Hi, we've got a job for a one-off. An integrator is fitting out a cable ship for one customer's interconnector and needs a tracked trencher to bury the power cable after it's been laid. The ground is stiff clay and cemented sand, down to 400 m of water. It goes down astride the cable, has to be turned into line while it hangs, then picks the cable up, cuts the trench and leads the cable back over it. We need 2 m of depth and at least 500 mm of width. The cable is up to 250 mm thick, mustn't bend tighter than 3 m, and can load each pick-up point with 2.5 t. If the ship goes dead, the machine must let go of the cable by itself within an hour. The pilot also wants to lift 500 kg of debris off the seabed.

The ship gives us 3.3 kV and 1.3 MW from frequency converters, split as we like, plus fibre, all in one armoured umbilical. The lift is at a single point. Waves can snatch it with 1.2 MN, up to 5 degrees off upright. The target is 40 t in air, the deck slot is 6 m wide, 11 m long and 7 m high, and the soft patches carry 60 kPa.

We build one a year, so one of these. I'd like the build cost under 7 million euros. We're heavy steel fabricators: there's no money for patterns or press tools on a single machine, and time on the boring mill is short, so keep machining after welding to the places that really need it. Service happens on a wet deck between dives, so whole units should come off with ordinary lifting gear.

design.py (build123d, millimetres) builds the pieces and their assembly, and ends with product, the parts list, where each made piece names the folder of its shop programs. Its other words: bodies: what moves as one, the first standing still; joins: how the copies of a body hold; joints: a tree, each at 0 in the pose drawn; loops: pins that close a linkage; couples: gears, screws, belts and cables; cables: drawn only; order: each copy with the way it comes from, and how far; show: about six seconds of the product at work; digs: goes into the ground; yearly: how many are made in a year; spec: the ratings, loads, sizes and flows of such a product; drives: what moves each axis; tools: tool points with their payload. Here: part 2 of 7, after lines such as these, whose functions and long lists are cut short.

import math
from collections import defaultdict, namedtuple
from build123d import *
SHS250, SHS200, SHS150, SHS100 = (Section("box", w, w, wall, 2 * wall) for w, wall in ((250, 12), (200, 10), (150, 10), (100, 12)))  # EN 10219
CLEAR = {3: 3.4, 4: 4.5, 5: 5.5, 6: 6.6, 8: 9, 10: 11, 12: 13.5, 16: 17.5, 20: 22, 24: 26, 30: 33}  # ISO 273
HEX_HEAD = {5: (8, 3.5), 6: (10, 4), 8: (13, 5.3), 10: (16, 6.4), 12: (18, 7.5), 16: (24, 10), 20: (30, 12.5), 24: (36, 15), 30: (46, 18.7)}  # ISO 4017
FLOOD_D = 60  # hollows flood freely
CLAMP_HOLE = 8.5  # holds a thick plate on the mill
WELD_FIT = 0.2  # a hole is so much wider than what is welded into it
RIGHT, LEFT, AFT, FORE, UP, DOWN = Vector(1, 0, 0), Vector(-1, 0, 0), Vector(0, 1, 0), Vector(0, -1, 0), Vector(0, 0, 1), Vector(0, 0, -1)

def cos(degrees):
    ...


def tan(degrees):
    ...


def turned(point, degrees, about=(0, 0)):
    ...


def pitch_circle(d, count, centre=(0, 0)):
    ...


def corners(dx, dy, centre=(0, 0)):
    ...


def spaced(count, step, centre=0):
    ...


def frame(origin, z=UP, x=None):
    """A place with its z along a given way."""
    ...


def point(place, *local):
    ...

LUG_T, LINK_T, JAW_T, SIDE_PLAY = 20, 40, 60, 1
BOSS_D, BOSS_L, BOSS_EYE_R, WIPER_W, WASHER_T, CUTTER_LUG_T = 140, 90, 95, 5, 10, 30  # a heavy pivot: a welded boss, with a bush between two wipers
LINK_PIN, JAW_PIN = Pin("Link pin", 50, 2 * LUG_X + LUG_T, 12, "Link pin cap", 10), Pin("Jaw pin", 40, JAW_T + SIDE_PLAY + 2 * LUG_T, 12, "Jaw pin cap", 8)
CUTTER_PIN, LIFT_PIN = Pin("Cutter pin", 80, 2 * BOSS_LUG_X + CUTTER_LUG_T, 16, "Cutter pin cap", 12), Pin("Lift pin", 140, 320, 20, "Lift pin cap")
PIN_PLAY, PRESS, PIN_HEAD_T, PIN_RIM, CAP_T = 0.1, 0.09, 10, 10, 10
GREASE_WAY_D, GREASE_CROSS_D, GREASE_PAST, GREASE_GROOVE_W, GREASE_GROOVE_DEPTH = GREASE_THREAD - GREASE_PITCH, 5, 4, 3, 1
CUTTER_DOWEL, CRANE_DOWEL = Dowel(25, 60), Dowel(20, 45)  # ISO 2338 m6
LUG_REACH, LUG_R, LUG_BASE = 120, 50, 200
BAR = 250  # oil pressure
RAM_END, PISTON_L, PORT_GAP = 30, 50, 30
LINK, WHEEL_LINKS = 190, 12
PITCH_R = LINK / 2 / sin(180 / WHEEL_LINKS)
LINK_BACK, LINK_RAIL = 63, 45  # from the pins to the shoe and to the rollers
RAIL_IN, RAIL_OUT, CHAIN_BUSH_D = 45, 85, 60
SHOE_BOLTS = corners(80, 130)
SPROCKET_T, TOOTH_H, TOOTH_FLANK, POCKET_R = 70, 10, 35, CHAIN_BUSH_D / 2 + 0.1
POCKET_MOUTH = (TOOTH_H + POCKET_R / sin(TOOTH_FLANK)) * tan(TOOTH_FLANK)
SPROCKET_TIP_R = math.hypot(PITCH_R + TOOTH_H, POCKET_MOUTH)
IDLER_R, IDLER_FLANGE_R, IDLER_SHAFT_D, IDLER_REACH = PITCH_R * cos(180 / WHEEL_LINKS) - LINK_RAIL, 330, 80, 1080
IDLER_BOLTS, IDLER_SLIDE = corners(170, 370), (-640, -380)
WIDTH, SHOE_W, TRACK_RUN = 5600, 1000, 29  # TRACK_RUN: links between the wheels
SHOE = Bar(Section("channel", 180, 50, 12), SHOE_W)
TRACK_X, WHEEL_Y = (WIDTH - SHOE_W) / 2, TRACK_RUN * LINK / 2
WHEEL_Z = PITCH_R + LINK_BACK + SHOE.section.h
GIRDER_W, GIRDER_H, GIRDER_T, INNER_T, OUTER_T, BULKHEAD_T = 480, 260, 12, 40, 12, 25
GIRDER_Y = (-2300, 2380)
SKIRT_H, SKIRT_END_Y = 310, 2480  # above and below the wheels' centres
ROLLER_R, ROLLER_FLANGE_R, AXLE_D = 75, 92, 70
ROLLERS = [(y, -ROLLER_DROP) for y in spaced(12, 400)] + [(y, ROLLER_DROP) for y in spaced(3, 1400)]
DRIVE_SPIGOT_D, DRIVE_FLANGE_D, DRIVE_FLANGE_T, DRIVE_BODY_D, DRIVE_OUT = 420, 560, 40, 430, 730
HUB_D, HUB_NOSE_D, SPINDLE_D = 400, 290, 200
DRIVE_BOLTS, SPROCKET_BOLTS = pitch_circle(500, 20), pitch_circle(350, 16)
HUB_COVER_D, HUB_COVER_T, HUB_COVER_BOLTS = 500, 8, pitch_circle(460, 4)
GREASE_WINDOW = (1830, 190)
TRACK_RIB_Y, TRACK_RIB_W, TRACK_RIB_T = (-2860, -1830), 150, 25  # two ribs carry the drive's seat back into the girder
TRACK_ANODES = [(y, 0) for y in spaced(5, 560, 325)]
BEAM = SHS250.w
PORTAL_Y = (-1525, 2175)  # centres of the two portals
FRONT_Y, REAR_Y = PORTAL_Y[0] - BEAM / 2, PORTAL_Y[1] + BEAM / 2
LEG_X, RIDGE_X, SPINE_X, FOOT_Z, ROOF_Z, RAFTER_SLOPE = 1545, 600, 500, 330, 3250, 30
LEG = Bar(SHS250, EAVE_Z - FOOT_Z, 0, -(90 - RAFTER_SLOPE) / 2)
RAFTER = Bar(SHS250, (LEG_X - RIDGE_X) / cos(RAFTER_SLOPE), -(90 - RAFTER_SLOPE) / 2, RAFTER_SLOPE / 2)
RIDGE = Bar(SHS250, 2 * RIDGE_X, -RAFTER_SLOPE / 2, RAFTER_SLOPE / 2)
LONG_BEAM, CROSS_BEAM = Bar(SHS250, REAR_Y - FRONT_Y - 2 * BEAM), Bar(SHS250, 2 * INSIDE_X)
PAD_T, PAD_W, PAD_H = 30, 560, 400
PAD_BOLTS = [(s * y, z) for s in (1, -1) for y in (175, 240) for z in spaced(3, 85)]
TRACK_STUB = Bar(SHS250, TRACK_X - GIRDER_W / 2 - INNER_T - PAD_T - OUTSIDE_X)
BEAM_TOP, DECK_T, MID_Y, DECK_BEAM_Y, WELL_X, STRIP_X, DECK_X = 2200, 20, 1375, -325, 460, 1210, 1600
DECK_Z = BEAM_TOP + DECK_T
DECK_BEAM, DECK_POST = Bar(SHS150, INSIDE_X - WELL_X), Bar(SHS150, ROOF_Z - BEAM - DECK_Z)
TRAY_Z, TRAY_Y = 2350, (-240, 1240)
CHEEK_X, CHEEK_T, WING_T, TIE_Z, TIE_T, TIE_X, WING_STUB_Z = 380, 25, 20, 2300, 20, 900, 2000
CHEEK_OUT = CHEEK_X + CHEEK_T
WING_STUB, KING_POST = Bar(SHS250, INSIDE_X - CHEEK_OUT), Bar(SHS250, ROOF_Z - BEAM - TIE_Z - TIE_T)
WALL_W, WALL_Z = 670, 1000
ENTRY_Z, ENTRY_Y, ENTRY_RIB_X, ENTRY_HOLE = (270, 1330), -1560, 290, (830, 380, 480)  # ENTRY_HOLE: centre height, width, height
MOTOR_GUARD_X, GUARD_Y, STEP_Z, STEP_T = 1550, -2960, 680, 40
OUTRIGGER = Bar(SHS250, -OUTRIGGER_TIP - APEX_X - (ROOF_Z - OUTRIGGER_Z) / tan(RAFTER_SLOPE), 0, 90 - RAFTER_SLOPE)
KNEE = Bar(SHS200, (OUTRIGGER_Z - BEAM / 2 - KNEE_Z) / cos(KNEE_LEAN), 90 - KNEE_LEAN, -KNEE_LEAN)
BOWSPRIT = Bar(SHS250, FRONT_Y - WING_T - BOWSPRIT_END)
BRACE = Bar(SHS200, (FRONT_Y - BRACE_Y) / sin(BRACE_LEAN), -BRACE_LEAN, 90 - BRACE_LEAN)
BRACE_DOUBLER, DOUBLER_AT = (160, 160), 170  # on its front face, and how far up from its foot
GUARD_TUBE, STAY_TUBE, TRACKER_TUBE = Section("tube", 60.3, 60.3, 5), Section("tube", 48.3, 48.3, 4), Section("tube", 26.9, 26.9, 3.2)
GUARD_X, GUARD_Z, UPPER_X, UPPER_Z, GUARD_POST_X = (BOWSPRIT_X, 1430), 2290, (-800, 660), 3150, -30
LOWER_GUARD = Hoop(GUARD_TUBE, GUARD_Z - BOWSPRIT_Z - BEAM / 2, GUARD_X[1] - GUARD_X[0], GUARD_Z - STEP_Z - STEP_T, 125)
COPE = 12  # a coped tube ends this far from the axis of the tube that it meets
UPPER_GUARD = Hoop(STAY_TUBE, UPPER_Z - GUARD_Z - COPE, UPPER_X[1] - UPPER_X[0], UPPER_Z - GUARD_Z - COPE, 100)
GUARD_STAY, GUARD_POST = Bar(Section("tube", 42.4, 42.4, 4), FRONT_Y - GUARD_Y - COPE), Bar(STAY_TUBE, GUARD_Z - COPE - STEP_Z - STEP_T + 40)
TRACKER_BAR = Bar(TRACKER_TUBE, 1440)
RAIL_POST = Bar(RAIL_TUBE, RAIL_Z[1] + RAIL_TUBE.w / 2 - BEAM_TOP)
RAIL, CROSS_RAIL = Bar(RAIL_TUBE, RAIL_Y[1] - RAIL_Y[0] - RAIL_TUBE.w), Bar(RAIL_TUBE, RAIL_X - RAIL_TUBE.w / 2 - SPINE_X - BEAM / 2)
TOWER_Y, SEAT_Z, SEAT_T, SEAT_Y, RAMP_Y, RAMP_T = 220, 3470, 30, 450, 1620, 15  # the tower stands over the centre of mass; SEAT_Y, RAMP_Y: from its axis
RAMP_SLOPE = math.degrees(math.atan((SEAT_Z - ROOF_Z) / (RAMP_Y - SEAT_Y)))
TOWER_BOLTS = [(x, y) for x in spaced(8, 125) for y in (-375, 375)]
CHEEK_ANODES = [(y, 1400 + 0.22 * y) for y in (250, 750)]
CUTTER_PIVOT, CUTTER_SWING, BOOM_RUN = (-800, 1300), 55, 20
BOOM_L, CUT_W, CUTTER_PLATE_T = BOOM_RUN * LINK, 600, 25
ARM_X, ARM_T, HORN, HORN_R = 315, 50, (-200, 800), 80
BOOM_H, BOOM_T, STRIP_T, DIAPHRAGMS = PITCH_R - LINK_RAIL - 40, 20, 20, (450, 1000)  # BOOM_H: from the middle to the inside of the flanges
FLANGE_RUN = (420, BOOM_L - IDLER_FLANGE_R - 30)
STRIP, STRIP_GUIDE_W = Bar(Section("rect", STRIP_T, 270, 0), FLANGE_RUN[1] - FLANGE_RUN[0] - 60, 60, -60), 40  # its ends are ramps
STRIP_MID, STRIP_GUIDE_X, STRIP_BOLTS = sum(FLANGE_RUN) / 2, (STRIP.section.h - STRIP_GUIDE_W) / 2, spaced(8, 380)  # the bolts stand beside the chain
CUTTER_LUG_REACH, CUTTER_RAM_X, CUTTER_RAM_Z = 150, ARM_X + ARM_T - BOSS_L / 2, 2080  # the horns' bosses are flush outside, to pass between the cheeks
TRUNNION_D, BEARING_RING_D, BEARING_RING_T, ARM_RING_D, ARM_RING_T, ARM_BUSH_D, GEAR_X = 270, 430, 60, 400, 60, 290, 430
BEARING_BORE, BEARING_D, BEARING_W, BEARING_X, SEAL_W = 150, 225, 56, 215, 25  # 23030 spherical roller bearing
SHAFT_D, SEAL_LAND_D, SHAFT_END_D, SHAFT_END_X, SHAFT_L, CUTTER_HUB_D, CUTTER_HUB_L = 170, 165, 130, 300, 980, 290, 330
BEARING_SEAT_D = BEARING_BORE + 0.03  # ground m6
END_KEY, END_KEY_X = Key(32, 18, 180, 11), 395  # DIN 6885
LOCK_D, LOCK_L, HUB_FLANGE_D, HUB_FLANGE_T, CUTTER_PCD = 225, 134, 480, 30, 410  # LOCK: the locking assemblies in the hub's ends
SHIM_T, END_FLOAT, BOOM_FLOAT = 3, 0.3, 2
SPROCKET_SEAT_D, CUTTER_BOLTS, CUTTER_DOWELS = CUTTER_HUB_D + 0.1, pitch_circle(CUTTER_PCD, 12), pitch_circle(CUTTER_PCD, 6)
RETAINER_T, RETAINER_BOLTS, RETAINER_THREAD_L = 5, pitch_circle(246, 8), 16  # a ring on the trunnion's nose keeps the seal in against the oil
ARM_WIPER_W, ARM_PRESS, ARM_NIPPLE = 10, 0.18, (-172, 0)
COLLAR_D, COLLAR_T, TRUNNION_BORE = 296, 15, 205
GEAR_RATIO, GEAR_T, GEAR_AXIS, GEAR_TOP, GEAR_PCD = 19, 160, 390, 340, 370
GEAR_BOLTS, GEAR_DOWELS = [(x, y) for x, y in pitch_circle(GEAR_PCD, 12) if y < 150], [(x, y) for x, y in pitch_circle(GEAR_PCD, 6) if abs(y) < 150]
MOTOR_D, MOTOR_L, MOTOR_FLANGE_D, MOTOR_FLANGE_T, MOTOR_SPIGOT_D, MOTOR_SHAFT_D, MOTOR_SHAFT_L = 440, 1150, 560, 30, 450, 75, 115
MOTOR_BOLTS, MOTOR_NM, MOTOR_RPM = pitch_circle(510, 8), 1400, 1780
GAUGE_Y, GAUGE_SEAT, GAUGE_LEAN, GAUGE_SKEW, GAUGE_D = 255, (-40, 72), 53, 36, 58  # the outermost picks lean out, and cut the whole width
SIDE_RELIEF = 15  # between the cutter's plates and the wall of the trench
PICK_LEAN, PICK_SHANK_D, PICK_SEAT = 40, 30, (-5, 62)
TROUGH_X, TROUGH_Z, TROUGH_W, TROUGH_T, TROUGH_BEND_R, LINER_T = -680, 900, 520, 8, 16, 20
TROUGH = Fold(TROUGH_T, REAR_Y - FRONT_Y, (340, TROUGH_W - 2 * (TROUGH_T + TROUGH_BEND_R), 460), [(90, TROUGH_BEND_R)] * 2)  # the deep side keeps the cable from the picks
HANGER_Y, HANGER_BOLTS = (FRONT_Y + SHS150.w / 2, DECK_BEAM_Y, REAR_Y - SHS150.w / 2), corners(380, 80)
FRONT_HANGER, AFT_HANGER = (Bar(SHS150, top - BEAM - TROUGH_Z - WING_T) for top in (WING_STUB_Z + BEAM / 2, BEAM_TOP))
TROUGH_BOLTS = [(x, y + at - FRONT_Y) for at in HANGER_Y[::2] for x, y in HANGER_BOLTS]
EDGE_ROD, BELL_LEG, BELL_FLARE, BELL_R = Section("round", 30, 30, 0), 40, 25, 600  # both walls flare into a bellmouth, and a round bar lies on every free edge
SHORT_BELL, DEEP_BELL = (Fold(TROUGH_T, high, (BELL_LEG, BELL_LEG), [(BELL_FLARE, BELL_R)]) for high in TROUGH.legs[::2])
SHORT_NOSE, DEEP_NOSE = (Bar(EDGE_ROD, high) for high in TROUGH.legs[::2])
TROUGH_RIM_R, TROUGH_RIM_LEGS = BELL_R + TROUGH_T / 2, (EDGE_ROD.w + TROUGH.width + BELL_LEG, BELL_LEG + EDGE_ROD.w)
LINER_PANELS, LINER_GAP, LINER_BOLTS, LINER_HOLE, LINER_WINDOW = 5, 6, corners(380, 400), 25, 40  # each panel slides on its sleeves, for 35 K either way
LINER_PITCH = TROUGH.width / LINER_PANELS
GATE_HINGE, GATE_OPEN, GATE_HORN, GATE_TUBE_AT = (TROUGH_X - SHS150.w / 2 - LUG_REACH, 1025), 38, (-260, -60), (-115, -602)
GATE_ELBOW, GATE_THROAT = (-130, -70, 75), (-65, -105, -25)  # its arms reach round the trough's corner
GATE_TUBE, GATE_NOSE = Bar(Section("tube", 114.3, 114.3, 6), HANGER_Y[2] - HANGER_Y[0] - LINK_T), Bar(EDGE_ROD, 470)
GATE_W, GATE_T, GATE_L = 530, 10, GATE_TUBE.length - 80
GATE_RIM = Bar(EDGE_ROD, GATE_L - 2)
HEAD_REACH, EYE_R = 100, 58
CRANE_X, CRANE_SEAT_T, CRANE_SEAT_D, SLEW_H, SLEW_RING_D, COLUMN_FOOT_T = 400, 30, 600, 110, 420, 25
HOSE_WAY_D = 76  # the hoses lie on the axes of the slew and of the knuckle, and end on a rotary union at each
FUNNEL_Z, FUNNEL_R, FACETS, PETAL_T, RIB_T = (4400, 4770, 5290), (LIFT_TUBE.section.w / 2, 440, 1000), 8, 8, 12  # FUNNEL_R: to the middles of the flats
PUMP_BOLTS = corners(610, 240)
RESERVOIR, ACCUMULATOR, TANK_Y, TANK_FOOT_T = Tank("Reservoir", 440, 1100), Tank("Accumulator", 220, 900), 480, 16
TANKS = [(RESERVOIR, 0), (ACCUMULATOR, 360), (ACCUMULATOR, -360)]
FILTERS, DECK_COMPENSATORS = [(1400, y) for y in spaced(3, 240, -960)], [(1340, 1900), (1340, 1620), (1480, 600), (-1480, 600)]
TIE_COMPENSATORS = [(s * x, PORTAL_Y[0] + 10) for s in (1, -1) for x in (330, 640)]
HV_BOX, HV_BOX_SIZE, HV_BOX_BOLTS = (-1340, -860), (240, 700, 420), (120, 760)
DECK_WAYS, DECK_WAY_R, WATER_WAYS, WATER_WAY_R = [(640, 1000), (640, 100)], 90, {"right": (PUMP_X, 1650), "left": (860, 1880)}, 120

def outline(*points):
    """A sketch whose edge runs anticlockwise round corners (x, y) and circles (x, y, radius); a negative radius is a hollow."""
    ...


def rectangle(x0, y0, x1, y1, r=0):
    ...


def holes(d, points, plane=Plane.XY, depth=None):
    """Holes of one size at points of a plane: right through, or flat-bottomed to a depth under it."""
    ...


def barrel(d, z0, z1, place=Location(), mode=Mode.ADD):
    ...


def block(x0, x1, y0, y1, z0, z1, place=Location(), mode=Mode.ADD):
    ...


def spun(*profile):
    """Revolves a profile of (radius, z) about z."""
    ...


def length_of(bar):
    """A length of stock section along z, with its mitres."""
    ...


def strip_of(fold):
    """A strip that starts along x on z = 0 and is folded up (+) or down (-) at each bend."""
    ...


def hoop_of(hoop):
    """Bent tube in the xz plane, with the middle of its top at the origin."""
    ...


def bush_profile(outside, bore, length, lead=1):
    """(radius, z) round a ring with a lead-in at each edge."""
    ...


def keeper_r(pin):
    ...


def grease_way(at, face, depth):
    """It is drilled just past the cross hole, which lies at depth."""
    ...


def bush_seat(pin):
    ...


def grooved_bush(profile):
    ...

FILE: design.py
def lug(reach, r, base, thickness, bore):
    """A lug that stands along y on the x axis."""
    with BuildPart() as part:
        extrude(outline((-base / 2, 0), (base / 2, 0), (0, reach, r)), thickness)
        holes(bore, [(0, reach)])
    return part.part


def pin_lug(reach, r, base, thickness, pin):
    with BuildPart() as part:
        add(lug(reach, r, base, thickness, pin.d))
        holes(pin.keeper, [(0, reach - keeper_r(pin))])
    return part.part


def make_ram_lug():
    return pin_lug(LUG_REACH, LUG_R, LUG_BASE, LUG_T, LINK_PIN)


def ram_sizes(ram):
    """Along the ram: where its tube begins and ends, the clevis's throat and its whole length."""
    throat = 2 * ram.pin.d
    return throat, ram.closed - throat - ram.pin.d / 2 - 10, throat, throat + ram.pin.d / 2


def ram_ports(ram):
    """Oil in, oil out and the transducer's socket, on the valve block."""
    return [(ram_sizes(ram)[0] + 25 + k * PORT_GAP, 0.6 * ram.bore + 35, 0) for k in range(3)]


def ram_barrel(ram):
    """The base eye is at the origin, on a pin along z, and the ram points along x."""
    start, end, _, _ = ram_sizes(ram)
    along, eye = Rot(0, 90, 0), 0.9 * ram.pin.d
    with BuildPart() as part:
        extrude(Pos(0, 0, -ram.eye / 2) * outline((0, 0, eye), (start + 1, -0.4 * ram.bore), (start + 1, 0.4 * ram.bore)), ram.eye)
        holes(ram.pin.d, [(0, 0)])
        barrel(1.2 * ram.bore, start, end, along)
        block(start + 5, start + 45 + 2 * PORT_GAP, 0.4 * ram.bore, ram_ports(ram)[0][1], -22, 22)
        barrel(ram.bore, end - RAM_END - PISTON_L - ram.stroke, end - RAM_END, along, Mode.SUBTRACT)
        barrel(ram.rod + 0.1, end - RAM_END, end, along, Mode.SUBTRACT)
    return part.part


def ram_rod(ram):
    """The clevis's pin is at the origin, and the rod runs back along -x to its piston."""
    _, end, throat, clevis = ram_sizes(ram)
    along, eye, piston = Rot(0, 90, 0), 0.9 * ram.pin.d, end - RAM_END - ram.stroke - ram.closed
    with BuildPart() as part:
        extrude(Pos(0, 0, -ram.pin.grip / 2) * outline((0, 0, eye), (-clevis, 0.7 * ram.pin.d), (-clevis, -0.7 * ram.pin.d)), ram.pin.grip)
        block(-throat, eye + 1, -throat, throat, -ram.gap / 2, ram.gap / 2, mode=Mode.SUBTRACT)
        holes(ram.pin.d, [(0, 0)])
        holes(ram.pin.keeper, [(-keeper_r(ram.pin), 0)])
        barrel(ram.rod, piston, -clevis, along)
        barrel(ram.bore - 0.1, piston - PISTON_L, piston, along)
    return part.part


def ram_part(ram, shape, finish):
    pin, relief = ram.pin, f"a {ram.relief} bar relief on its push side, " * (ram.relief < BAR)
    name = f"subsea hydraulic cylinder {ram.bore}/{ram.rod} x {ram.stroke}, {BAR} bar, with load-holding valves, {relief}bushed eye and stroke transducer"
    keepers = [t for s in (1, -1) for t in tapped(pin.keeper, [(-keeper_r(pin), 0)], Plane((0, 0, s * pin.grip / 2), RIGHT, UP * s), (pin.grip - ram.gap) / 2)]
    return bought(name, round(7.85e-6 * shape(ram).volume, 1), finish, **({"threads": keepers} if shape is ram_rod else {}))


def ram_pull(ram):
    """In newtons, on the rod's side."""
    return BAR / 10 * math.pi / 4 * (ram.bore ** 2 - ram.rod ** 2)


def ram_push(ram):
    return ram.relief / 10 * math.pi / 4 * ram.bore ** 2


# ================================================================ crawler chain and tracks
def chain_pins(run):
    """The pins of a closed chain, anticlockwise, with one wheel at the origin and the other run links along x."""
    end = [turned((0, -PITCH_R), k * 360 / WHEEL_LINKS) for k in range(WHEEL_LINKS // 2)]
    half = [(k * LINK, -PITCH_R) for k in range(run)] + [(run * LINK + x, y) for x, y in end]
    return half + [(run * LINK - x, -y) for x, y in half]


def link_backs(run):
    """The face of each link that a shoe is bolted to: x along the chain, z outward."""
    pins = [Vector(*p) for p in chain_pins(run)]
    return [Plane((a + b) / 2, x_dir=b - a, z_dir=(b - a).cross(UP)).offset(LINK_BACK) for a, b in zip(pins, pins[1:] + pins[:1])]


def make_chain(run):
    backs, pins = link_backs(run), chain_pins(run)
    with BuildPart() as part:
        with BuildSketch(Plane.XY.offset(RAIL_IN), Plane.XY.offset(-RAIL_OUT)):
            Polygon(*[tuple(b.from_local_coords(p))[:2] for b in backs for p in ((-70, 0, 0), (70, 0, 0), (LINK / 2, 0, 36 - LINK_BACK))], align=None)
            Polygon(*[tuple(b.from_local_coords((x, 0, -LINK_BACK - LINK_RAIL)))[:2] for b in backs for x in (-80, 80)], align=None, mode=Mode.SUBTRACT)
        extrude(amount=RAIL_OUT - RAIL_IN)
        with Locations(*pins):
            Cylinder(CHAIN_BUSH_D / 2, 2 * RAIL_OUT + 12)
        Cylinder(PITCH_R + CHAIN_BUSH_D / 2 + 5, 2 * RAIL_IN + 2, 180, rotation=(0, 0, 90), align=(Align.CENTER, Align.MIN, Align.CENTER))
        Cylinder(SPROCKET_TIP_R + 0.05, 2 * RAIL_IN + 2, mode=Mode.SUBTRACT)
        with Locations(*[b.location * Pos(*p) for b in backs for p in SHOE_BOLTS]):
            Hole(20 / 2, 36)
    return part.part


def chain_threads(run):
    return [thread for back in link_backs(run) for thread in tapped(20, SHOE_BOLTS, back, 36)]


def make_track_shoe():
    with BuildPart() as part:
        length_of(SHOE)
        holes(CLEAR[20], [(x, y + SHOE_W / 2) for x, y in SHOE_BOLTS], Plane.XZ)
    return part.part


def teeth():
    """A rim with a pocket at each half pitch."""
    pocket = [(PITCH_R + TOOTH_H, -POCKET_MOUTH), (PITCH_R, 0, -POCKET_R), (PITCH_R + TOOTH_H, POCKET_MOUTH)]
    return outline(*[turned(p, k * 180 / WHEEL_LINKS) for k in range(2 * WHEEL_LINKS) for p in pocket])


def make_track_sprocket():
    with BuildPart() as part:
        extrude(teeth(), SPROCKET_T)
        holes(HUB_NOSE_D + 2, [(0, 0)])
        holes(CLEAR[20], SPROCKET_BOLTS)
    return part.part


def skirt():
    """The side of a track frame, about the line through the wheels' centres, tapered at the idler."""
    return outline((-WHEEL_Y, 0, SKIRT_H), (SKIRT_END_Y - 130, -SKIRT_H), (SKIRT_END_Y, -200), (SKIRT_END_Y, 200), (SKIRT_END_Y - 380, SKIRT_H))


def make_track_inner_plate():
    with BuildPart() as part:
        extrude(skirt(), INNER_T)
        holes(DRIVE_SPIGOT_D + 2, [(-WHEEL_Y, 0)])
        holes(24, [(x - WHEEL_Y, y) for x, y in DRIVE_BOLTS] + [(leg + x, y) for leg in PORTAL_Y for x, y in PAD_BOLTS])
        holes(CLEAR[24], ROLLERS)
        holes(12, TRACK_ANODES)
    return part.part


def make_track_outer_plate():
    with BuildPart() as part:
        extrude(skirt(), OUTER_T)
        holes(DRIVE_SPIGOT_D, [(-WHEEL_Y, 0)])
        holes(12, [(x - WHEEL_Y, y) for x, y in HUB_COVER_BOLTS])
        holes(CLEAR[24], ROLLERS)
        extrude(outline((GREASE_WINDOW[0] - 70, GREASE_WINDOW[1] + 20, 50), (GREASE_WINDOW[0] + 70, GREASE_WINDOW[1] + 20, 50)), OUTER_T, mode=Mode.SUBTRACT)
    return part.part


def make_track_rib():
    start, end = TRACK_RIB_Y
    with BuildPart() as part:
        extrude(outline((start, 0), (end, 0), (end, 25), (end - 250, TRACK_RIB_W), (start + 40, TRACK_RIB_W), (start, TRACK_RIB_W - 40)), TRACK_RIB_T)
    return part.part


def make_track_web():
    with BuildPart() as part:
        extrude(rectangle(-GIRDER_W / 2, GIRDER_Y[0], GIRDER_W / 2, GIRDER_Y[1]), GIRDER_T)
        holes(2 * FLOOD_D, [(0, y) for y in spaced(5, 800, -200)] + [(0, GREASE_WINDOW[0])])
    return part.part


def make_bulkhead():
    with BuildPart() as part:
        extrude(rectangle(-GIRDER_H / 2, -GIRDER_W / 2, GIRDER_H / 2, GIRDER_W / 2), BULKHEAD_T)
        holes(FLOOD_D, [(0, 0)])
        holes(20, IDLER_BOLTS)
    return part.part


def make_hub_cover():
    with BuildPart() as part:
        barrel(HUB_COVER_D, 0, HUB_COVER_T)
        holes(CLEAR[12], HUB_COVER_BOLTS)
    return part.part


def make_roller_axle():
    with BuildPart() as part:
        barrel(AXLE_D, -GIRDER_W / 2, GIRDER_W / 2)
        for s in (1, -1):
            barrel(110, s * 115.5, s * 150)
            barrel(24, s * (GIRDER_W / 2 - 60), s * GIRDER_W / 2, mode=Mode.SUBTRACT)
    return part.part


def make_roller_shell():
    half = [(ROLLER_R, RAIL_OUT + 8), (ROLLER_FLANGE_R, RAIL_OUT + 14), (ROLLER_FLANGE_R, 115), (AXLE_D / 2 + 0.05, 115)]
    with BuildPart() as part:
        spun(*half, *[(r, -z) for r, z in half[::-1]])
    return part.part


def make_idler_fork():
    """Shaft, fork, slide blocks that bear on all four walls of the girder, recoil spring and grease cylinder; the flange lies toward -x."""
    along = Rot(0, 90, 0)
    with BuildPart() as part:
        barrel(IDLER_SHAFT_D, -150, 150)
        for s in (1, -1):
            block(-380, 80, -60, 60, s * (RAIL_OUT + 0.5), s * 150)
            block(*IDLER_SLIDE, 1 - GIRDER_H / 2, GIRDER_H / 2 - 1, 0, s * 150)
            block(*IDLER_SLIDE, -55, 55, 0, s * (GIRDER_W / 2 - 1))
        barrel(130, -IDLER_REACH, IDLER_SLIDE[0], along)
        for x in spaced(6, 64, -845):
            barrel(220, x - 20, x + 20, along)
        block(-IDLER_REACH, 30 - IDLER_REACH, -120, 120, -220, 220)
        holes(CLEAR[20], IDLER_BOLTS, Plane.YZ.offset(30 - IDLER_REACH), 30)
    return part.part


def make_idler_wheel():
    half = [(IDLER_FLANGE_R - 8, RAIL_IN - 5), (IDLER_R, RAIL_IN - 5), (IDLER_R, RAIL_OUT), (IDLER_R - 40, RAIL_OUT), (IDLER_R - 60, 30), (110, 30), (90, RAIL_OUT), (IDLER_SHAFT_D / 2 + 0.05, RAIL_OUT)]
    with BuildPart() as part:
        spun(*half, *[(r, -z) for r, z in half[::-1]])
    return part.part


def make_track_motor():
    """Axial piston motor, brake and speed pickup; z = 0 is the flange's seat and z points outboard."""
    with BuildPart() as part:
        spun((0, -DRIVE_OUT), (DRIVE_BODY_D / 2 - 25, -DRIVE_OUT), (DRIVE_BODY_D / 2, 25 - DRIVE_OUT), (DRIVE_BODY_D / 2, -DRIVE_FLANGE_T), (DRIVE_FLANGE_D / 2, -DRIVE_FLANGE_T), (DRIVE_FLANGE_D / 2, 0),
             (DRIVE_SPIGOT_D / 2, 0), (DRIVE_SPIGOT_D / 2, INNER_T), (SPINDLE_D / 2, INNER_T), (SPINDLE_D / 2, 280), (SPINDLE_D / 2 + 20, 280), (SPINDLE_D / 2 + 20, 310), (0, 310))
        holes(CLEAR[24], DRIVE_BOLTS)
    return part.part


HUB_SEAT = INNER_T + (GIRDER_W - SPROCKET_T) / 2


def make_track_hub():
    bore = SPINDLE_D / 2 + 0.05
    with BuildPart() as part:
        spun((bore, INNER_T + 0.5), (HUB_D / 2, INNER_T + 0.5), (HUB_D / 2, HUB_SEAT), (HUB_NOSE_D / 2, HUB_SEAT), (HUB_NOSE_D / 2, 345), (HUB_NOSE_D / 2 - 10, 355), (0, 355),
             (0, 310.5), (bore + 21, 310.5), (bore + 21, 279.5), (bore, 279.5))
        holes(20, SPROCKET_BOLTS, Plane.XY.offset(HUB_SEAT), 45)
    return part.part


def make_anode():
    with BuildPart() as part:
        extrude(rectangle(-190, -55, 190, 55), 50, taper=10)
        holes(CLEAR[12], [(0, 0)])
        holes(40, [(0, 0)], Plane.XY.offset(50), 42)
    return part.part


# ================================================================ chassis
def make_leg():
    with BuildPart() as part:
        length_of(LEG)
    return part.part


def make_rafter():
    with BuildPart() as part:
        length_of(RAFTER)
    return part.part


def make_ridge():
    return flooded(RIDGE, 1)


def make_crane_ridge():
    """It floods through the way for the crane's hoses."""
    with BuildPart() as part:
        length_of(RIDGE)
        holes(HOSE_WAY_D, [(0, RIDGE_X + CRANE_X)], Plane.YZ)
    return part.part


def flooded(bar, count):
    """A beam with flooding holes in the wall toward -x."""
    with BuildPart() as part:
        length_of(bar)
        holes(FLOOD_D, [(0, -z) for z in spaced(count, bar.length / count, bar.length / 2)], Plane((-bar.section.w / 2, 0, 0), AFT, LEFT), bar.section.wall + 1)
    return part.part


def make_long_beam():
    return flooded(LONG_BEAM, 2)


def make_cross_beam():
    return flooded(CROSS_BEAM, 1)


def make_track_stub():
    return flooded(TRACK_STUB, 1)


def make_leg_pad():
    with BuildPart() as part:
        extrude(rectangle(-PAD_W / 2, -PAD_H / 2, PAD_W / 2, PAD_H / 2, 30), PAD_T)
        holes(CLEAR[24], PAD_BOLTS)
    return part.part


def make_deck_beam():
    with BuildPart() as part:
        length_of(DECK_BEAM)
    return part.part


def make_deck_post():
    return flooded(DECK_POST, 1)


def make_deck():
    front, aft = DECK_BEAM_Y - SHS150.w / 2, REAR_Y - BEAM - 5
    half = [(WELL_X, MID_Y - BEAM / 2), (WELL_X, front), (STRIP_X, front), (STRIP_X, FRONT_Y + BEAM + 5), (DECK_X, FRONT_Y + BEAM + 5), (DECK_X, aft), (500, aft), (500, PORTAL_Y[1])]
    with BuildPart() as part:
        extrude(outline(*half, *[(-x, y) for x, y in half[::-1]]), DECK_T)
        holes(16, [tuple(point(place, *p))[:2] for place in PUMP_FEET.values() for p in PUMP_BOLTS] + FILTERS + DECK_COMPENSATORS)
        holes(16, corners(*HV_BOX_BOLTS, HV_BOX))
        holes(2 * DECK_WAY_R, [(s * x, y) for s in (1, -1) for x, y in DECK_WAYS])
        holes(2 * WATER_WAY_R, WATER_WAYS.values())
    return part.part


def make_tray_upstand():
    with BuildPart() as part:
        extrude(rectangle(TRAY_Y[0], DECK_Z, TRAY_Y[1], TRAY_Z), DECK_T)
    return part.part


def make_tank_tray():
    with BuildPart() as part:
        extrude(rectangle(-WELL_X - 40, TRAY_Y[0], WELL_X + 40, TRAY_Y[1], 20), DECK_T)
        holes(16, [p for tank, x in TANKS for p in tank_bolts(tank, (x, TANK_Y))])
    return part.part


def make_cheek():
    under, aft = BEAM_TOP - BEAM, MID_Y + BEAM / 2
    with BuildPart() as part:
        extrude(outline((FRONT_Y, ENTRY_Z[0]), (FRONT_Y + BEAM, ENTRY_Z[0]), (-1200, 850), (*CUTTER_PIVOT, 400), (aft, under - 400), (aft, under), (aft - BEAM, under),
                        (DECK_BEAM_Y, 1740), (-1150, 1740), (-1300, 1900), (-1300, TIE_Z), (FRONT_Y, TIE_Z)), CHEEK_T)
        holes(BEARING_RING_D + WELD_FIT, [CUTTER_PIVOT])
        holes(12, CHEEK_ANODES)
    return part.part


def make_cheek_gusset():
    under = BEAM_TOP - SHS150.w
    with BuildPart() as part:
        extrude(outline((CHEEK_OUT, 1080), (1150, under), (WELL_X + 10, under), (WELL_X + 10, 1850), (CHEEK_OUT, 1700)), WING_T)
        holes(200, [(660, 1800)])
    return part.part


def make_wing_stub():
    return flooded(WING_STUB, 1)


def make_wing_plate():
    with BuildPart() as part:
        extrude(outline((CHEEK_X, 480), (520, 620), (TIE_X, 1150), (TIE_X, TIE_Z), (CHEEK_X, TIE_Z)), WING_T)
        extrude(outline((720, 1220, 35), (720, 1340, 35)), WING_T, mode=Mode.SUBTRACT)
    return part.part


def make_wing_rib():
    with BuildPart() as part:
        extrude(outline((0, 0), (420, 0), (390, 60), (30, 60)), WING_T)
    return part.part


def make_loader_wall():
    with BuildPart() as part:
        extrude(outline((-WALL_W, 1450), (300 - WALL_W, WALL_Z), (0, WALL_Z), (0, TIE_Z), (100 - WALL_W, TIE_Z), (-WALL_W, TIE_Z - 150)), WING_T)
    return part.part


def make_tie_plate():
    with BuildPart() as part:
        extrude(rectangle(-TIE_X, FRONT_Y - WING_T, TIE_X, FRONT_Y + BEAM + 20, 10), TIE_T)
        holes(16, TIE_COMPENSATORS)
        holes(FLOOD_D, [(0, PORTAL_Y[0])])
    return part.part


def make_king_post():
    with BuildPart() as part:
        length_of(KING_POST)
    return part.part


def make_entry_plate():
    (low, high), (z, w, h) = ENTRY_Z, ENTRY_HOLE
    with BuildPart() as part:
        extrude(outline((-CHEEK_X, low), (CHEEK_X, low), (CHEEK_X, high - 100), (ENTRY_RIB_X, high), (-ENTRY_RIB_X, high), (-CHEEK_X, high - 100)), WING_T)
        extrude(outline((0, z - (h - w) / 2, w / 2), (0, z + (h - w) / 2, w / 2)), WING_T, mode=Mode.SUBTRACT)
    return part.part


def make_entry_rib():
    back, (low, high) = ENTRY_Y - WING_T, ENTRY_Z
    with BuildPart() as part:
        extrude(outline((back, low), (back, high - 40), (back - 50, high - 90), (back - 50, low + 420), (back - 110, low + 80, 80)), WING_T)
        holes(60, [(back - 110, low + 80)])
    return part.part


def make_motor_guard():
    nose = GUARD_Y - 120
    with BuildPart() as part:
        extrude(outline((nose, STEP_Z), (nose, 260), (nose + 120, 150), (-WHEEL_Y + 300, 150), (FRONT_Y, FOOT_Z + 20), (FRONT_Y, 780), (GUARD_Y + 160, 780), (GUARD_Y + 80, 750), (GUARD_Y + 80, STEP_Z)), WING_T)
        holes(DRIVE_BODY_D + 14, [(-WHEEL_Y, WHEEL_Z)])
    return part.part


def make_guard_step():
    with BuildPart() as part:
        extrude(rectangle(MOTOR_GUARD_X - 200, GUARD_Y - 120, MOTOR_GUARD_X + 160, GUARD_Y + 70, 15), STEP_T)
    return part.part


def make_outrigger():
    with BuildPart() as part:
        length_of(OUTRIGGER)
    return part.part


def make_outrigger_knee():
    return flooded(KNEE, 1)


def make_beam_cap():
    with BuildPart() as part:
        extrude(rectangle(-BEAM / 2, -BEAM / 2, BEAM / 2, BEAM / 2, SHS250.r), SHS250.wall)
        holes(FLOOD_D, [(0, 0)])
    return part.part


def make_bowsprit():
    return flooded(BOWSPRIT, 1)


def make_brace_doubler():
    long, wide = BRACE_DOUBLER
    with BuildPart() as part:
        extrude(rectangle(-long / 2, -wide / 2, long / 2, wide / 2, 15), RIB_T)
    return part.part


def make_bowsprit_brace():
    return flooded(BRACE, 1)


def make_lower_guard():
    with BuildPart() as part:
        hoop_of(LOWER_GUARD)
    return part.part


def make_upper_guard():
    with BuildPart() as part:
        hoop_of(UPPER_GUARD)
        holes(GUARD_TUBE.w, [(0, GUARD_Z - UPPER_Z)], Plane.YZ)
    return part.part


def make_guard_stay():
    with BuildPart() as part:
        length_of(GUARD_STAY)
        holes(STAY_TUBE.w, [(0, -COPE)], Plane.YZ)
    return part.part


def make_guard_strut():
    with BuildPart() as part:
        length_of(GUARD_STAY)
        holes(GUARD_TUBE.w, [(0, -COPE)], Plane.YZ)
    return part.part


def make_guard_post():  # its foot stays open, to flood and drain
    with BuildPart() as part:
        length_of(GUARD_POST)
        holes(GUARD_TUBE.w, [(0, -COPE)], Plane.YZ)
        holes(TRACKER_TUBE.w + WELD_FIT, [(0, GUARD_POST.length - 20)], Plane.YZ)
    return part.part


def make_guard_bar():
    with BuildPart() as part:
        length_of(TRACKER_BAR)
    return part.part


def make_rail_post():
    with BuildPart() as part:
        length_of(RAIL_POST)
    return part.part


def make_rail():
    with BuildPart() as part:
        length_of(RAIL)
    return part.part


def make_cross_rail():
    with BuildPart() as part:
        length_of(CROSS_RAIL)
    return part.part


def make_seat_web():
    toe = RAMP_Y - 80
    heel = ROOF_Z + 80 * tan(RAMP_SLOPE)
    with BuildPart() as part:
        extrude(outline((-toe, ROOF_Z), (toe, ROOF_Z), (toe, heel), (SEAT_Y, SEAT_Z), (-SEAT_Y, SEAT_Z), (-toe, heel)), WING_T)
    return part.part


def make_seat_bulkhead():
    half, inner = SPINE_X - WING_T / 2, SPINE_X - BEAM / 2
    with BuildPart() as part:
        extrude(outline((-half, SEAT_Z), (-half, ROOF_Z), (-inner, ROOF_Z), (-inner, ROOF_Z - 200), (inner, ROOF_Z - 200), (inner, ROOF_Z), (half, ROOF_Z), (half, SEAT_Z)), WING_T)
    return part.part


def make_seat_ramp():
    with BuildPart() as part:
        extrude(rectangle(-110, 0, 110, (RAMP_Y - SEAT_Y) / cos(RAMP_SLOPE)), RAMP_T)
    return part.part


def make_tower_seat():
    with BuildPart() as part:
        extrude(rectangle(-610, -SEAT_Y, 610, SEAT_Y), SEAT_T)
        holes(30, TOWER_BOLTS)
        holes(300, [(0, 0)])
    return part.part


# ================================================================ chain cutter
def make_bearing_ring():
    """Both rings are faced on both sides and bored in line after welding, so that the shaft's stack stands on machined faces."""
    with BuildPart() as part:
        barrel(BEARING_RING_D, 0, BEARING_RING_T)
        holes(TRUNNION_D, [(0, 0)])
        holes(20, GEAR_BOLTS)
        holes(CUTTER_DOWEL.d, GEAR_DOWELS)
        holes(CLAMP_HOLE, [turned(p, 45) for p in pitch_circle(GEAR_PCD, 4)])
    return part.part


def make_cutter_ram_lug():
    return pin_lug(CUTTER_LUG_REACH, HORN_R, 190, CUTTER_LUG_T, CUTTER_PIN)


def make_boom_arm():
    deep, tail = BOOM_H + BOOM_T + 15, DIAPHRAGMS[1] + BOOM_T + 20
    with BuildPart() as part:
        extrude(outline((0, 0, 270), (400, -deep), (tail, -deep), (tail, deep), (340, deep + 230, -230), (*HORN, BOSS_EYE_R)), ARM_T)
        holes(ARM_RING_D + WELD_FIT, [(0, 0)])
        holes(BOSS_D + WELD_FIT, [HORN])
    return part.part


THRUST_T, THRUST_D, ARM_BUSH_R, ARM_BORE_R = 1.5, 296, (ARM_BUSH_D + ARM_PRESS) / 2, TRUNNION_D / 2 + 0.2  # its collar lies captive between the two rings
ARM_BUSH_L = ARM_RING_T - ARM_WIPER_W  # a wiper shuts the chain's side, and the grease leaves over the collar
ARM_BUSH = [(ARM_BORE_R + 1, 0), (ARM_BUSH_R - 1, 0), (ARM_BUSH_R, 1), (ARM_BUSH_R, ARM_BUSH_L), (THRUST_D / 2, ARM_BUSH_L), (THRUST_D / 2, ARM_BUSH_L + THRUST_T),
            (ARM_BORE_R + 1, ARM_BUSH_L + THRUST_T), (ARM_BORE_R, ARM_BUSH_L + THRUST_T - 1), (ARM_BORE_R, 1)]

ARM_GREASE_Z = (ARM_BUSH_L + THRUST_T) / 2


def make_arm_ring():
    """The arm's welds close the outer end of its grease hole."""
    with BuildPart() as part:
        barrel(ARM_RING_D, 0, ARM_RING_T)
        holes(ARM_BUSH_D, [(0, 0)])
        holes(CLAMP_HOLE, pitch_circle(350, 4))
        grease_way(ARM_NIPPLE, Plane((0, 0, 0), RIGHT, DOWN), ARM_WIPER_W + ARM_GREASE_Z)
        barrel(GREASE_CROSS_D, 0, ARM_RING_D, frame((0, 0, ARM_WIPER_W + ARM_GREASE_Z), LEFT), Mode.SUBTRACT)
    return part.part


def make_arm_bush():
    with BuildPart() as part:
        add(grooved_bush(ARM_BUSH))
        barrel(GREASE_WAY_D, 0, ARM_BUSH_D, frame((0, 0, ARM_GREASE_Z), LEFT), Mode.SUBTRACT)
    return part.part


def make_boom_diaphragm():
    with BuildPart() as part:
        extrude(rectangle(-ARM_X, -BOOM_H, ARM_X, BOOM_H), BOOM_T)
        holes(4 * FLOOD_D, [(0, 0)])
    return part.part


def make_boom_flange():
    (start, end), web, head = FLANGE_RUN, GIRDER_W / 2 + BOOM_T + 20, DIAPHRAGMS[1] + BOOM_T + 20
    half = [(ARM_X, start), (ARM_X, head), (web, head + 300), (web, end)]
    with BuildPart() as part:
        extrude(outline(*half, *[(-x, s) for x, s in half[::-1]]), BOOM_T)
        holes(16, [(s * STRIP_GUIDE_X, STRIP_MID + y) for s in (1, -1) for y in STRIP_BOLTS])
    return part.part


def make_boom_side():
    start = DIAPHRAGMS[1] + BOOM_T
    with BuildPart() as part:
        extrude(outline((start, -BOOM_H), (BOOM_L, 0, BOOM_H), (start, BOOM_H)), BOOM_T)
        extrude(outline((BOOM_L - 800, 0, 60), (BOOM_L - 950, 0, 60)), BOOM_T, mode=Mode.SUBTRACT)
        holes(4 * FLOOD_D, [(start + 400, 0), (start + 1100, 0)])
    return part.part


def make_boom_guide():
    with BuildPart() as part:
        extrude(rectangle(-GIRDER_W / 2, BOOM_L - IDLER_REACH - BULKHEAD_T - 20, GIRDER_W / 2, FLANGE_RUN[1]), GIRDER_T)
    return part.part


def make_wear_strip():
    with BuildPart() as part:
        length_of(STRIP)
        holes(CLEAR[16], [(s * STRIP_GUIDE_X, STRIP.length / 2 + z) for s in (1, -1) for z in STRIP_BOLTS], Plane.YZ)
    return part.part


def make_chain_guide():
    x, y = STRIP_GUIDE_W / 2, STRIP.length / 2 - 20
    with BuildPart() as part:
        extrude(outline((x, y - 100), (5, y), (-5, y), (-x, y - 100), (-x, 100 - y), (-5, -y), (5, -y), (x, 100 - y)), STRIP_T)
        holes(CLEAR[16], [(0, y) for y in STRIP_BOLTS])
    return part.part


SEAL_X, SHIM_X = BEARING_X - SEAL_W - 5, BEARING_X + BEARING_W + END_FLOAT / 2
TRUNNION = [(BEARING_D / 2 + 1, SEAL_X), (TRUNNION_D / 2 - 2, SEAL_X), (TRUNNION_D / 2 - 0.05, SEAL_X + 4), (TRUNNION_D / 2 - 0.05, GEAR_X), (COLLAR_D / 2, GEAR_X), (COLLAR_D / 2, GEAR_X + COLLAR_T - 1),
            (COLLAR_D / 2 - 1, GEAR_X + COLLAR_T), (TRUNNION_BORE / 2, GEAR_X + COLLAR_T), (TRUNNION_BORE / 2, SHIM_X + SHIM_T), (BEARING_D / 2, SHIM_X + SHIM_T), (BEARING_D / 2, SEAL_X + 1)]


def make_trunnion():
    with BuildPart() as part:
        spun(*TRUNNION)
        holes(6, RETAINER_BOLTS, Plane((0, 0, SEAL_X), RIGHT, DOWN), RETAINER_THREAD_L)
    return part.part


def make_seal_retainer():
    with BuildPart() as part:
        barrel(TRUNNION_D - 4, 0, RETAINER_T)
        holes(TRUNNION_BORE, [(0, 0)])
        holes(CLEAR[6], RETAINER_BOLTS)
    return part.part


BEARING_NAME = "spherical roller bearing 23030"


def make_bearing_outer_ring():
    with BuildPart() as part:
        spun(*bush_profile(BEARING_D, 190.1, BEARING_W, 2))
    return part.part


def make_bearing_inner_ring():
    with BuildPart() as part:
        spun(*bush_profile(190, BEARING_BORE, BEARING_W, 2))
    return part.part


def make_face_seal():
    with BuildPart() as part:
        spun(*bush_profile(BEARING_D + PRESS, SEAL_LAND_D + 0.1, SEAL_W))
    return part.part


def make_bearing_shim():
    with BuildPart() as part:
        barrel(BEARING_D - 0.4, 0, SHIM_T)
        holes(TRUNNION_BORE, [(0, 0)])
    return part.part


SHAFT_HALF = [(SHAFT_D / 2, CUTTER_HUB_L / 2 - 8), (SEAL_LAND_D / 2, CUTTER_HUB_L / 2), (SEAL_LAND_D / 2, BEARING_X - 3), (SEAL_LAND_D / 2 - 1, BEARING_X), (BEARING_SEAT_D / 2, BEARING_X), (BEARING_SEAT_D / 2, SHAFT_END_X - 3), (BEARING_BORE / 2 - 1, SHAFT_END_X),
              (SHAFT_END_D / 2 - 0.02, SHAFT_END_X), (SHAFT_END_D / 2 - 0.02, SHAFT_L / 2 - 2), (SHAFT_END_D / 2 - 2, SHAFT_L / 2), (0, SHAFT_L / 2)]
SHAFT = [(r, -z) for r, z in SHAFT_HALF[::-1]] + SHAFT_HALF
SHAFT_KEYS = [(END_KEY, SHAFT_END_D, END_KEY_X), (END_KEY, SHAFT_END_D, -END_KEY_X)]


def key_seat(key, d, z, turn):
    """The floor of a keyway, with x along the shaft."""
    return Rot(0, 0, turn) * frame((d / 2 - key.sunk, 0, z), RIGHT, UP)


def make_drive_shaft():
    with BuildPart() as part:
        spun(*SHAFT)
        for key, d, z in SHAFT_KEYS:
            with BuildSketch(*[key_seat(key, d, z, turn) for turn in (0, 180)]):
                SlotOverall(key.length, key.w)
            extrude(amount=key.h, mode=Mode.SUBTRACT)
    return part.part


def make_key(key):
    with BuildPart() as part:
        with BuildSketch():
            SlotOverall(key.length, key.w)
        extrude(amount=key.h)
    return part.part


def keyway_top(key, d):
    return d / 2 - key.sunk + key.h + 0.4


CUTTER_HUB = bush_profile(CUTTER_HUB_D, LOCK_D, CUTTER_HUB_L, 2)
CUTTER_HUB[-1:-1] = [(d / 2, z) for d, z in ((LOCK_D, CUTTER_HUB_L - LOCK_L), (SHAFT_D + 0.2, CUTTER_HUB_L - LOCK_L), (SHAFT_D + 0.2, LOCK_L), (LOCK_D, LOCK_L))]  # the middle slides on the shaft, and centres it


def make_cutter_hub():
    with BuildPart() as part:
        spun(*CUTTER_HUB)
    return part.part


def make_hub_flange():
    with BuildPart() as part:
        barrel(HUB_FLANGE_D, 0, HUB_FLANGE_T)
        holes(CUTTER_HUB_D + WELD_FIT, [(0, 0)])
        holes(20, CUTTER_BOLTS)
        holes(CUTTER_DOWEL.d, CUTTER_DOWELS)
    return part.part


def make_locking_assembly():
    """Its screws draw two cones together, which grip the shaft and the hub."""
    with BuildPart() as part:
        barrel(LOCK_D, 0, LOCK_L - 16)
        holes(SHAFT_D, [(0, 0)])
        for x, y in pitch_circle((LOCK_D + SHAFT_D) / 2, 15):
            barrel(24, LOCK_L - 16, LOCK_L, Pos(x, y))
    return part.part


def make_cutter_sprocket():
    """One ring, centred on the hub; six dowels carry the torque."""
    with BuildPart() as part:
        extrude(teeth(), SPROCKET_T)
        holes(SPROCKET_SEAT_D, [(0, 0)])
        holes(CLEAR[20], CUTTER_BOLTS)
        holes(CUTTER_DOWEL.d, CUTTER_DOWELS)
        holes(CLAMP_HOLE, pitch_circle(350, 4))  # held by these for boring
    return part.part


def make_cutter_plate():
    with BuildPart() as part:
        extrude(rectangle(-85, SIDE_RELIEF - CUT_W / 2, 85, CUT_W / 2 - SIDE_RELIEF), CUTTER_PLATE_T)
        holes(CLEAR[20], SHOE_BOLTS)
    return part.part


PICK_PLACE = Pos(PICK_SEAT[0], 0, PICK_SEAT[1]) * Rot(0, -PICK_LEAN, 0)


def make_pick_holder():
    lip, heel = (turned((PICK_SEAT[0] + s * 30, PICK_SEAT[1]), PICK_LEAN, PICK_SEAT) for s in (-1, 1))
    with BuildPart() as part:
        extrude(Plane.XZ.offset(-27) * outline((lip[0], 0), (78, 0), (78, 15), heel, lip), 54)
        barrel(PICK_SHANK_D + 0.3, -58, 0, PICK_PLACE, Mode.SUBTRACT)
    return part.part


GAUGE_PLACE = Pos(0, 0, GAUGE_SEAT[1]) * Rot(0, -GAUGE_LEAN, 0)


def make_gauge_holder():
    with BuildPart() as part:
        barrel(GAUGE_D, -170, 0, GAUGE_PLACE)
        split(bisect_by=Plane.XY)
        barrel(PICK_SHANK_D + 0.3, -58, 0, GAUGE_PLACE, Mode.SUBTRACT)
    return part.part


def make_pick():
    with BuildPart() as part:
        spun((0, -55), (PICK_SHANK_D / 2, -55), (PICK_SHANK_D / 2, 0), (26, 0), (22, 40), (9, 82), (0, 96))
    return part.part


GEAR_NAME = "bevel-planetary gearbox 19:1, 53 kN m, oil-compensated, with torque limiter set to 40 kN m, speed pickup and an O-ring in its pilot"
GEAR_INPUT = frame((0, GEAR_TOP, GEAR_AXIS), AFT)  # the seat of the motor's flange


def motor_seat(place, thickness):
    """The flange of a driven unit, under a motor."""
    barrel(MOTOR_FLANGE_D, -thickness, 0, place)
    barrel(MOTOR_SPIGOT_D + 0.1, -6, 0, place, Mode.SUBTRACT)
    holes(20, MOTOR_BOLTS, Plane(place), thickness)


def motor_socket():
    """The keyed bore that takes a motor's shaft."""
    barrel(MOTOR_SHAFT_D + 0.04, -MOTOR_SHAFT_L - 2, 0, mode=Mode.SUBTRACT)
    block(0, MOTOR_SHAFT_D / 2 + 5, -10.02, 10.02, -MOTOR_SHAFT_L - 2, 0, mode=Mode.SUBTRACT)


def make_gear_housing():
    with BuildPart() as part:
        spun((0, 0), (BEARING_RING_D / 2, 0), (BEARING_RING_D / 2, GEAR_T), (150, GEAR_T), (150, GEAR_AXIS + 120), (120, GEAR_AXIS + 150), (0, GEAR_AXIS + 150))
        barrel(190, -GEAR_TOP, -10, GEAR_INPUT)
        motor_seat(GEAR_INPUT, 40)
        barrel(COLLAR_D + 0.2, 0, COLLAR_T, mode=Mode.SUBTRACT)
        barrel(200.1, 0, GEAR_AXIS + 95, mode=Mode.SUBTRACT)
        barrel(130.1, -GEAR_TOP, 0, GEAR_INPUT, Mode.SUBTRACT)
        barrel(241, 89.8, 140.2, mode=Mode.SUBTRACT)
        barrel(161, -150.2, -109.8, GEAR_INPUT, Mode.SUBTRACT)
        holes(CLEAR[20], GEAR_BOLTS, Plane.XY.offset(GEAR_T), GEAR_T)
        holes(CUTTER_DOWEL.d, GEAR_DOWELS, -Plane.XY, CUTTER_DOWEL.length / 2 + 2)
    return part.part


def make_gear_output():
    mouth, floor, top = SHAFT_END_X + 3 - GEAR_X, SHAFT_L / 2 + 2 - GEAR_X, keyway_top(END_KEY, SHAFT_END_D)
    with BuildPart() as part:
        spun((SHAFT_END_D / 2, mouth), (100, mouth), (100, 90), (120, 90), (120, 140), (45, 140), (45, GEAR_AXIS + 45), (95, GEAR_AXIS + 60), (95, GEAR_AXIS + 90), (0, GEAR_AXIS + 90), (0, floor), (SHAFT_END_D / 2, floor))
        block(-top, top, -END_KEY.w / 2, END_KEY.w / 2, mouth, floor, mode=Mode.SUBTRACT)
    return part.part


def make_gear_input():
    with BuildPart() as part:
        spun((0, 46 - GEAR_TOP), (43, 46 - GEAR_TOP), (58, 95 - GEAR_TOP), (40, 95 - GEAR_TOP), (40, -150), (80, -150), (80, -110), (65, -110), (65, -12), (0, -12))
        motor_socket()
    return part.part


MOTOR_NAME = "oil-filled four-pole induction motor 260 kW, 3.3 kV, 58 A, 1780 rpm, with thermal protector"
MOTOR_PLUG, MOTOR_OIL = (0, 130, MOTOR_L + 70), (0, -130, MOTOR_L + 30)


def make_motor_stator():
    with BuildPart() as part:
        spun((45.05, -5), (MOTOR_SPIGOT_D / 2, -5), (MOTOR_SPIGOT_D / 2, 0), (MOTOR_FLANGE_D / 2, 0), (MOTOR_FLANGE_D / 2, MOTOR_FLANGE_T), (MOTOR_D / 2, MOTOR_FLANGE_T), (MOTOR_D / 2, MOTOR_L - 30),
             (MOTOR_D / 2 - 30, MOTOR_L), (0, MOTOR_L), (0, MOTOR_L - 60), (45.05, MOTOR_L - 60), (45.05, MOTOR_L - 180), (116, MOTOR_L - 180), (116, 150), (45.05, 150))
        holes(CLEAR[20], MOTOR_BOLTS)
        for (x, y, z), d in ((MOTOR_PLUG, 90), (MOTOR_OIL, 30)):
            barrel(d, MOTOR_L, z, Pos(x, y))
    return part.part


def make_motor_rotor():
    with BuildPart() as part:
        spun((0, -MOTOR_SHAFT_L), (MOTOR_SHAFT_D / 2, -MOTOR_SHAFT_L), (MOTOR_SHAFT_D / 2, -8), (45, -8), (45, 150.5), (115, 150.5), (115, MOTOR_L - 180.5), (45, MOTOR_L - 180.5), (45, MOTOR_L - 65), (0, MOTOR_L - 65))
        block(0, MOTOR_SHAFT_D / 2 + 4.5, -10, 10, 5 - MOTOR_SHAFT_L, -20)  # DIN 6885 key, 20 x 12
    return part.part


def make_front_hanger():
    with BuildPart() as part:
        length_of(FRONT_HANGER)
    return part.part


def make_aft_hanger():
    with BuildPart() as part:
        length_of(AFT_HANGER)
    return part.part


def make_hanger_foot():
    with BuildPart() as part:
        extrude(rectangle(-225, -SHS150.w / 2, 225, SHS150.w / 2, 10), WING_T)
        holes(16, HANGER_BOLTS)
        holes(FLOOD_D, [(0, 0)])
    return part.part


def liner_bolts():
    return [(x, y + (k + 0.5) * LINER_PITCH) for k in range(LINER_PANELS) for x, y in LINER_BOLTS]


def make_cable_trough():
    back = Plane((TROUGH.legs[0] + TROUGH_T + TROUGH_BEND_R, 0, TROUGH_W / 2), UP, LEFT)
    with BuildPart() as part:
        strip_of(TROUGH)
        holes(CLEAR[16], TROUGH_BOLTS + liner_bolts(), back)
    return part.part


def make_trough_liner():
    """One panel; at the trough's ends its windows clear the hangers' bolts."""
    x, y = TROUGH.legs[1] / 2 - 2, (LINER_PITCH - LINER_GAP) / 2
    with BuildPart() as part:
        extrude(rectangle(-x, -y, x, y), LINER_T)
        holes(LINER_HOLE, LINER_BOLTS)
        holes(LINER_WINDOW, [(across, along - LINER_PITCH / 2) for across, along in TROUGH_BOLTS if along < LINER_PITCH])
    return part.part


def make_deep_bell():
    with BuildPart() as part:
        strip_of(DEEP_BELL)
    return part.part


def make_short_bell():
    with BuildPart() as part:
        strip_of(SHORT_BELL)
    return part.part


def past_flare(run):
    """A point in the middle of a bell's plate, so far past its bend: forward of the trough, and outward."""
    return turned((BELL_LEG + run, 0), BELL_FLARE, (BELL_LEG, TROUGH_RIM_R))


def make_trough_rim():
    start = BELL_LEG - TROUGH_RIM_LEGS[0]
    with BuildPart() as part:
        with BuildLine(Plane.XZ):
            Line((start, 0), (BELL_LEG, 0))
            TangentArc((BELL_LEG, 0), past_flare(0), tangent=RIGHT)
            Line(past_flare(0), past_flare(TROUGH_RIM_LEGS[1]))
        with BuildSketch(Plane.YZ.offset(start)):
            Circle(EDGE_ROD.w / 2)
        sweep()
    return part.part


def make_deep_nose():
    with BuildPart() as part:
        length_of(DEEP_NOSE)
    return part.part


def make_short_nose():
    with BuildPart() as part:
        length_of(SHORT_NOSE)
    return part.part


def make_nut(d, height):
    with BuildPart() as part:
        with BuildSketch():
            RegularPolygon(HEX_HEAD[d][0] / 2, 6, major_radius=False)
        extrude(amount=height)
        holes(d, [(0, 0)])
    return part.part


def gate_end(back, eyes):
    x, z = GATE_TUBE_AT
    with BuildPart() as part:
        extrude(outline((0, 0, EYE_R), *back, (x, z, 65), (x + 30, z + 75), GATE_THROAT), LINK_T)
        holes(bush_seat(LINK_PIN), [(0, 0), *eyes])
        holes(FLOOD_D, [GATE_TUBE_AT])
        holes(CLAMP_HOLE, [(-135, -100), (-135, -400)])  # held by these for boring
    return part.part


def make_gate_cheek():
    return gate_end([GATE_ELBOW], [])


def make_gate_lever():
    return gate_end([(*GATE_HORN, LUG_R + 4), (-200, -240)], [GATE_HORN])


def make_gate_tube():
    with BuildPart() as part:
        length_of(GATE_TUBE)
    return part.part


def make_gate_floor():
    with BuildPart() as part:
        extrude(rectangle(0, -GATE_L / 2, GATE_W, GATE_L / 2), GATE_T)
    return part.part


def make_gate_rim():
    with BuildPart() as part:
        length_of(GATE_RIM)
    return part.part


def make_gate_nose():
    with BuildPart() as part:
        length_of(GATE_NOSE)
    return part.part
